**Background**

Laboratories and equipment builders join high and ultra-high vacuum chambers, pumps and valves with 6 inch CF (DN100) flanges to ISO 3669. Each joint needs a gasket between two identical stainless steel flanges. The flanges are reused for years. The gasket may be replaced each time the joint is opened. We need about 50,000 a year.

We are a vacuum component maker with pressing, turning, milling, sheet cutting, welding, brazing, furnaces, cleaning and leak testing. Suppliers cover metal stock, rubber moulding, plating and special machining.

**Goals**

- Leak no more than 1e-9 mbar l/s of helium, with air outside and down to 1e-12 mbar inside.
- Survive bakes of several days at 250 °C, peaks of 450 °C for a few hours, and cooling to -200 °C.
- Let the flange faces close fully with no more than 12 kN in each of 16 M8 bolts.
- Centre itself within 0.25 mm of the flange axis.
- Leave a 100 mm diameter passage clear for the 4 inch tubes.
- Go in either way up, by gloved hand, on horizontal or vertical joints.
- Come out after use without a tool touching the knife edges, and leave those edges fit for reuse.

**Constraints**

Each flange has:

- a recess wall 120.6 to 120.8 mm in diameter;
- a circular knife edge, tip diameter 115.3 mm, tip 0.65 mm below the flange face, tip radius 0.15 mm at most;
- an outer knife flank sloping away from the tip at 20° to the flange face;
- a floor inside the knife, 1.2 mm below the flange face.

The steel expands by about 17 millionths per kelvin. Systems may hold air, nitrogen, argon or hydrogen. Surfaces facing the vacuum must not give off gas or shed particles.

# The design

## What the knife edges leave open

The flanges fix most of the joint. With their faces touching, the knife tips are 2 × 0.65 = 1.30 mm apart and the inner floors are 2 × 1.2 = 2.40 mm apart. The gasket has to be thicker than the first gap, so that the knives bite, and thinner than the second, so that the floors don't stop the flanges early.

Air pressure is a small load. One bar on the rim of a ring of 60.2 mm outer radius and 9.36 mm radial width gives a hoop stress of about 0.1 × 60.2 / 9.36 = 0.6 MPa. The loads that matter are the bite of the knives and the bake.

## A seal that survives 450 °C

| Option | At the brief's limits | Verdict |
|---|---|---|
| Fluorocarbon rubber ring | Breaks down well below 450 °C, stiff at -200 °C, lets gas through | Rejected |
| Aluminium flat ring | Grows about 6.5 millionths per kelvin more than steel: 120.5 × 6.5e-6 × 430 = 0.34 mm on the diameter at 450 °C, and is very weak there | Rejected |
| Round copper wire ring | A 2 mm wire on the 115.3 mm knife circle stands about 1.7 mm clear of the recess wall, so nothing centres it | Rejected |
| Flat copper ring | Expands with the steel, yields under the knife, reaches the wall | Chosen |

The copper is oxygen-free C10100. Ordinary tough-pitch copper contains oxide, which hot hydrogen turns to steam inside the metal. The surface stays bare, because a lacquer or tarnish inhibitor would give off gas.

## Thickness: between the tips and the floors

I choose 0.080 in (2.03 mm) strip. Each knife bites (2.03 - 1.30) / 2 = 0.37 mm, more than twice the largest tip radius, so the sloping flank does the sealing. Inside the knife, (2.40 - 2.03) / 2 = 0.18 mm stays free over each floor.

- At 1.6 mm the bite is only 0.15 mm. That equals the tip radius, so a worn knife would press in little more than its rounded nose.
- At 2.5 mm the ring meets the floors before the flange faces touch.
- Metric 2.0 mm strip, with a 0.35 mm bite, would also work.

The strip is ordered at 1.95 to 2.06 mm, so the bite stays between 0.33 and 0.38 mm. The upper limit is the closer one, because thicker strip could take the bolts past 12 kN.

## Outside diameter: copper that reaches the wall

The outer flanks push copper outwards, and the recess wall should stop it, so that it can't creep away from the knife. An outside diameter of 4.743 in (120.47 mm) leaves 0.13 to 0.33 mm of play on the diameter.

The two grooves displace about 0.366² / tan 20° = 0.37 mm² of section. The gap at the rim is 0.06 to 0.16 mm wide over 2.03 mm of thickness, or 0.13 to 0.33 mm². If the ring is centred and the copper all moves outwards, it closes the gap. A 120.0 mm ring would leave 0.6 to 0.8 mm² and never reach the wall all round. It could also sit 0.4 mm off centre.

I hold the diameter to ±0.05 mm. The largest ring, 120.52 mm, still drops into the smallest recess.

## Bore: a wide ring from the same strip

The bore is 4.006 in (101.75 mm), just over the outside diameter of a 4 inch tube. The radial width is 9.36 mm, with 2.6 mm outside the knife circle and 6.8 mm inside it.

A 108 mm bore would also seal and would cut the mass from 59 to 41 g. It uses the same strip, though, because the outside diameter sets the strip width and the feed. The narrower ring would have only (6.24 / 9.36)³ = 30% of the section stiffness against bending in its own plane. I keep the wide one.

A lifting tab has no place. Outside the rim it would hold the flange faces apart, and inside the bore there is under 1 mm before the passage. Both faces are therefore plain and identical, and the ring goes in either way up.

## Temper and bolt load

Each groove is 0.37 / tan 20° = 1.0 mm wide on a mean diameter of about 116 mm, an area of about 367 mm². Quarter-hard copper yields at roughly 200 MPa. A confined bite takes some 1.8 to 2.5 times that, 360 to 500 MPa, which is 130 to 185 kN in all, or 8 to 11.5 kN a bolt.

Hard-rolled copper at about 310 MPa could need 2.5 × 310 × 367 = 285 kN, or 18 kN a bolt, well over the limit. Fully annealed copper would bite easily, but its faces dent and the ring bends in handling. Quarter-hard is the compromise.

## Cutting 50,000 rings without marking the faces

| Piece | Material | Process | What it asks of the shape |
|---|---|---|---|
| Gasket, 1 off | Oxygen-free copper C10100, quarter-hard, bare | Pierced and blanked from cold-rolled strip in a compound die, deburred, cleaned for vacuum | One stock thickness, round outlines, square walls, no pockets |

The rolled faces become the sealing faces and need no machining. Facing on a lathe would leave a spiral that crosses the knife circle, a ready leak path. Abrasive waterjet can embed grit in copper. Laser cutting puts heat and spatter beside the sealing band. At this volume a die pays for itself.

A compound die cuts both circles in one stroke at one station, which keeps them concentric. The cut is π × (120.47 + 101.75) = 698 mm long. At a shear strength of about 208 MPa it takes 698 × 2.03 × 208 = 295 kN. With a fifth more for the stripper, that is about 355 kN, so a 60 tonne press has margin.

Strip 127 mm wide leaves webs of 3.3 mm at each side. Only about a fifth of the strip becomes rings. The centre discs can feed smaller gaskets, and the skeleton is remelted.

A short, gentle tumble in plastic media breaks the edges, with the rings kept apart so that they don't dent each other. Degreasing, a mild acid dip, a deionised rinse and nitrogen drying follow. Nothing is bought in except the strip and a clean bag.

## From bag to closed joint

These steps are for horizontal joints. Vertical ones wait for the clip described under the verdicts.

1. Inspect and wipe both knife edges.
2. Slide the ring from its bag into the first recess, holding it by the rim.
3. Bring up the second flange and rock it to feel that the ring sits in both recesses. Keep fingers out of the gap.
4. Fit all 16 bolts finger-tight.
5. Tighten opposite bolts in several passes until the faces meet.
6. Pump down, leak-test, bake and test again.

## Verdicts and weak spots

- **Leak of 1e-9 mbar l/s, down to 1e-12 mbar:** to be tested. A radial scratch across the 1 mm sealing band would defeat it.
- **Bakes and cooling:** to be tested. Copper and steel expand alike, but long bakes above 300 °C soften the copper, and the bolts may then need retightening.
- **Faces closed at 12 kN a bolt:** to be tested. The estimate is 8 to 11.5 kN at the nominal thickness. The thickest strip allowed, 2.06 mm, makes grooves of 382 mm² and could need 500 × 382 / 16 = 11.9 kN a bolt, only just under the limit. Strip of 2.11 mm would make grooves of 408 mm² and could need 500 × 408 = 204 kN, or nearly 13 kN a bolt, which is why the strip is held closer on that side; the closer rolling may cost more. The 500 MPa is an estimate, so the bolt load must still be measured on 2.06 mm strip at the hard end of the quarter-hard range.
- **Centred within 0.25 mm:** met. The smallest ring in the largest recess can sit 0.19 mm off.
- **100 mm passage:** met. The 101.75 mm bore, shifted by 0.19 mm, still clears a 50 mm radius by 0.7 mm.
- **Either way up, by gloved hand:** met on horizontal joints, missed on vertical ones. There only 0.65 mm of the rim sits inside the first recess, so the ring must be steadied until the second flange is up. A hand doing this has its fingers between closing flanges, so a removable clip must hold the ring instead. It has to be worked out and tried so that it comes away before the bolts are tightened and touches neither knife edge nor sealing band.
- **Removal clear of the knife:** to be tested. Soft-jawed pliers spread against the bore wall work 6.8 mm from the tip, but there is no tab to pull.
- **Knife edges fit for reuse:** to be tested over repeated joints. The copper is much softer than the steel.
- **No gas or particles:** bare, cleaned copper with broken edges; to be tested.
- **50,000 a year:** met at the press, where one ring a stroke means 200 strokes a day over 250 working days. Tumbling the rings apart, cleaning and bagging must keep that pace too; their batch sizes and times are still to be worked out.

One more weak spot is the thinnest, smallest ring in the widest recess. It displaces about 0.29 mm² against a gap of 0.37 mm², so it may not bear on the wall all round. A nominal ring pushed to one side of that recess has the same trouble, with a gap of 0.33 × 2.03 = 0.67 mm² on the far side. The grooves still form, but the copper is less well trapped. This stays open: before release, both cases must be leak-tested after a 450 °C bake, and if either leaks, the ring needs a closer fit in the recess.

## Trapped fingers: still open

The clip isn't in the model that follows. It holds up the ring's release for vertical joints.

design.py (build123d, millimetres) builds the pieces and their assembly, and ends with product, the parts list, where each made piece names the folder of its shop programs. Its other words: bodies: what moves as one, the first standing still; order: each copy with the way it comes from, and how far; part_of: the larger machine; yearly: how many are made in a year; spec: the ratings, loads, sizes and flows of such a product.

FILE: design.py
from build123d import *

OUTSIDE_D = 4.743 * IN  # +-0.05; centres in the 120.6 recess of a CF100 flange (ISO 3669)
BORE_D = 4.006 * IN  # clears the bore of a 4 in tube
THICKNESS = 0.080 * IN  # CF gasket gauge: each knife edge bites 0.37 as the flanges meet
MATERIAL = "copper OFHC"  # bare C10100, quarter-hard (Rockwell F 63 to 83)


def make_gasket():
    """Flat ring; the knife edges of two CF100 flanges bite into its faces on a 115.3 circle."""
    with BuildPart() as gasket:
        with BuildSketch():
            Circle(OUTSIDE_D / 2)
            Circle(BORE_D / 2, mode=Mode.SUBTRACT)
        extrude(amount=THICKNESS)
    return gasket.part


if __name__ == "__main__":
    gasket = make_gasket()
    assembly = Compound(children=[
        Location((0, 0, 0)) * gasket,  # Gasket-1
    ])

product = {
    "name": "Copper gasket for a 6 inch CF (DN100) flange",
    "yearly": 50000,
    "part_of": "CF100 flange joint of an ultra-high vacuum system",
    "pieces": {"Gasket": {"folder": "gasket", "material": MATERIAL, "finish": "copper"}},
    "bodies": {"gasket": ["Gasket-1"]},
    "order": [{"put": ["Gasket-1"]}],
    "spec": {
        "size": [OUTSIDE_D, OUTSIDE_D, THICKNESS],
        "grams": 59,
        "mates": [
            ["Gasket-1", "CF100 gasket", [0, 0, 0], [0, 0, -1]],
            ["Gasket-1", "CF100 gasket", [0, 0, THICKNESS], [0, 0, 1]],
        ],
        "vacuum": ["Gasket-1"],
        "mbar": 1e-12,
        "bake_c": 450,  # peak rating; long bakes over 300 soften the copper, and the bolts need retightening
        "range_c": [-200, 450],
    },
}
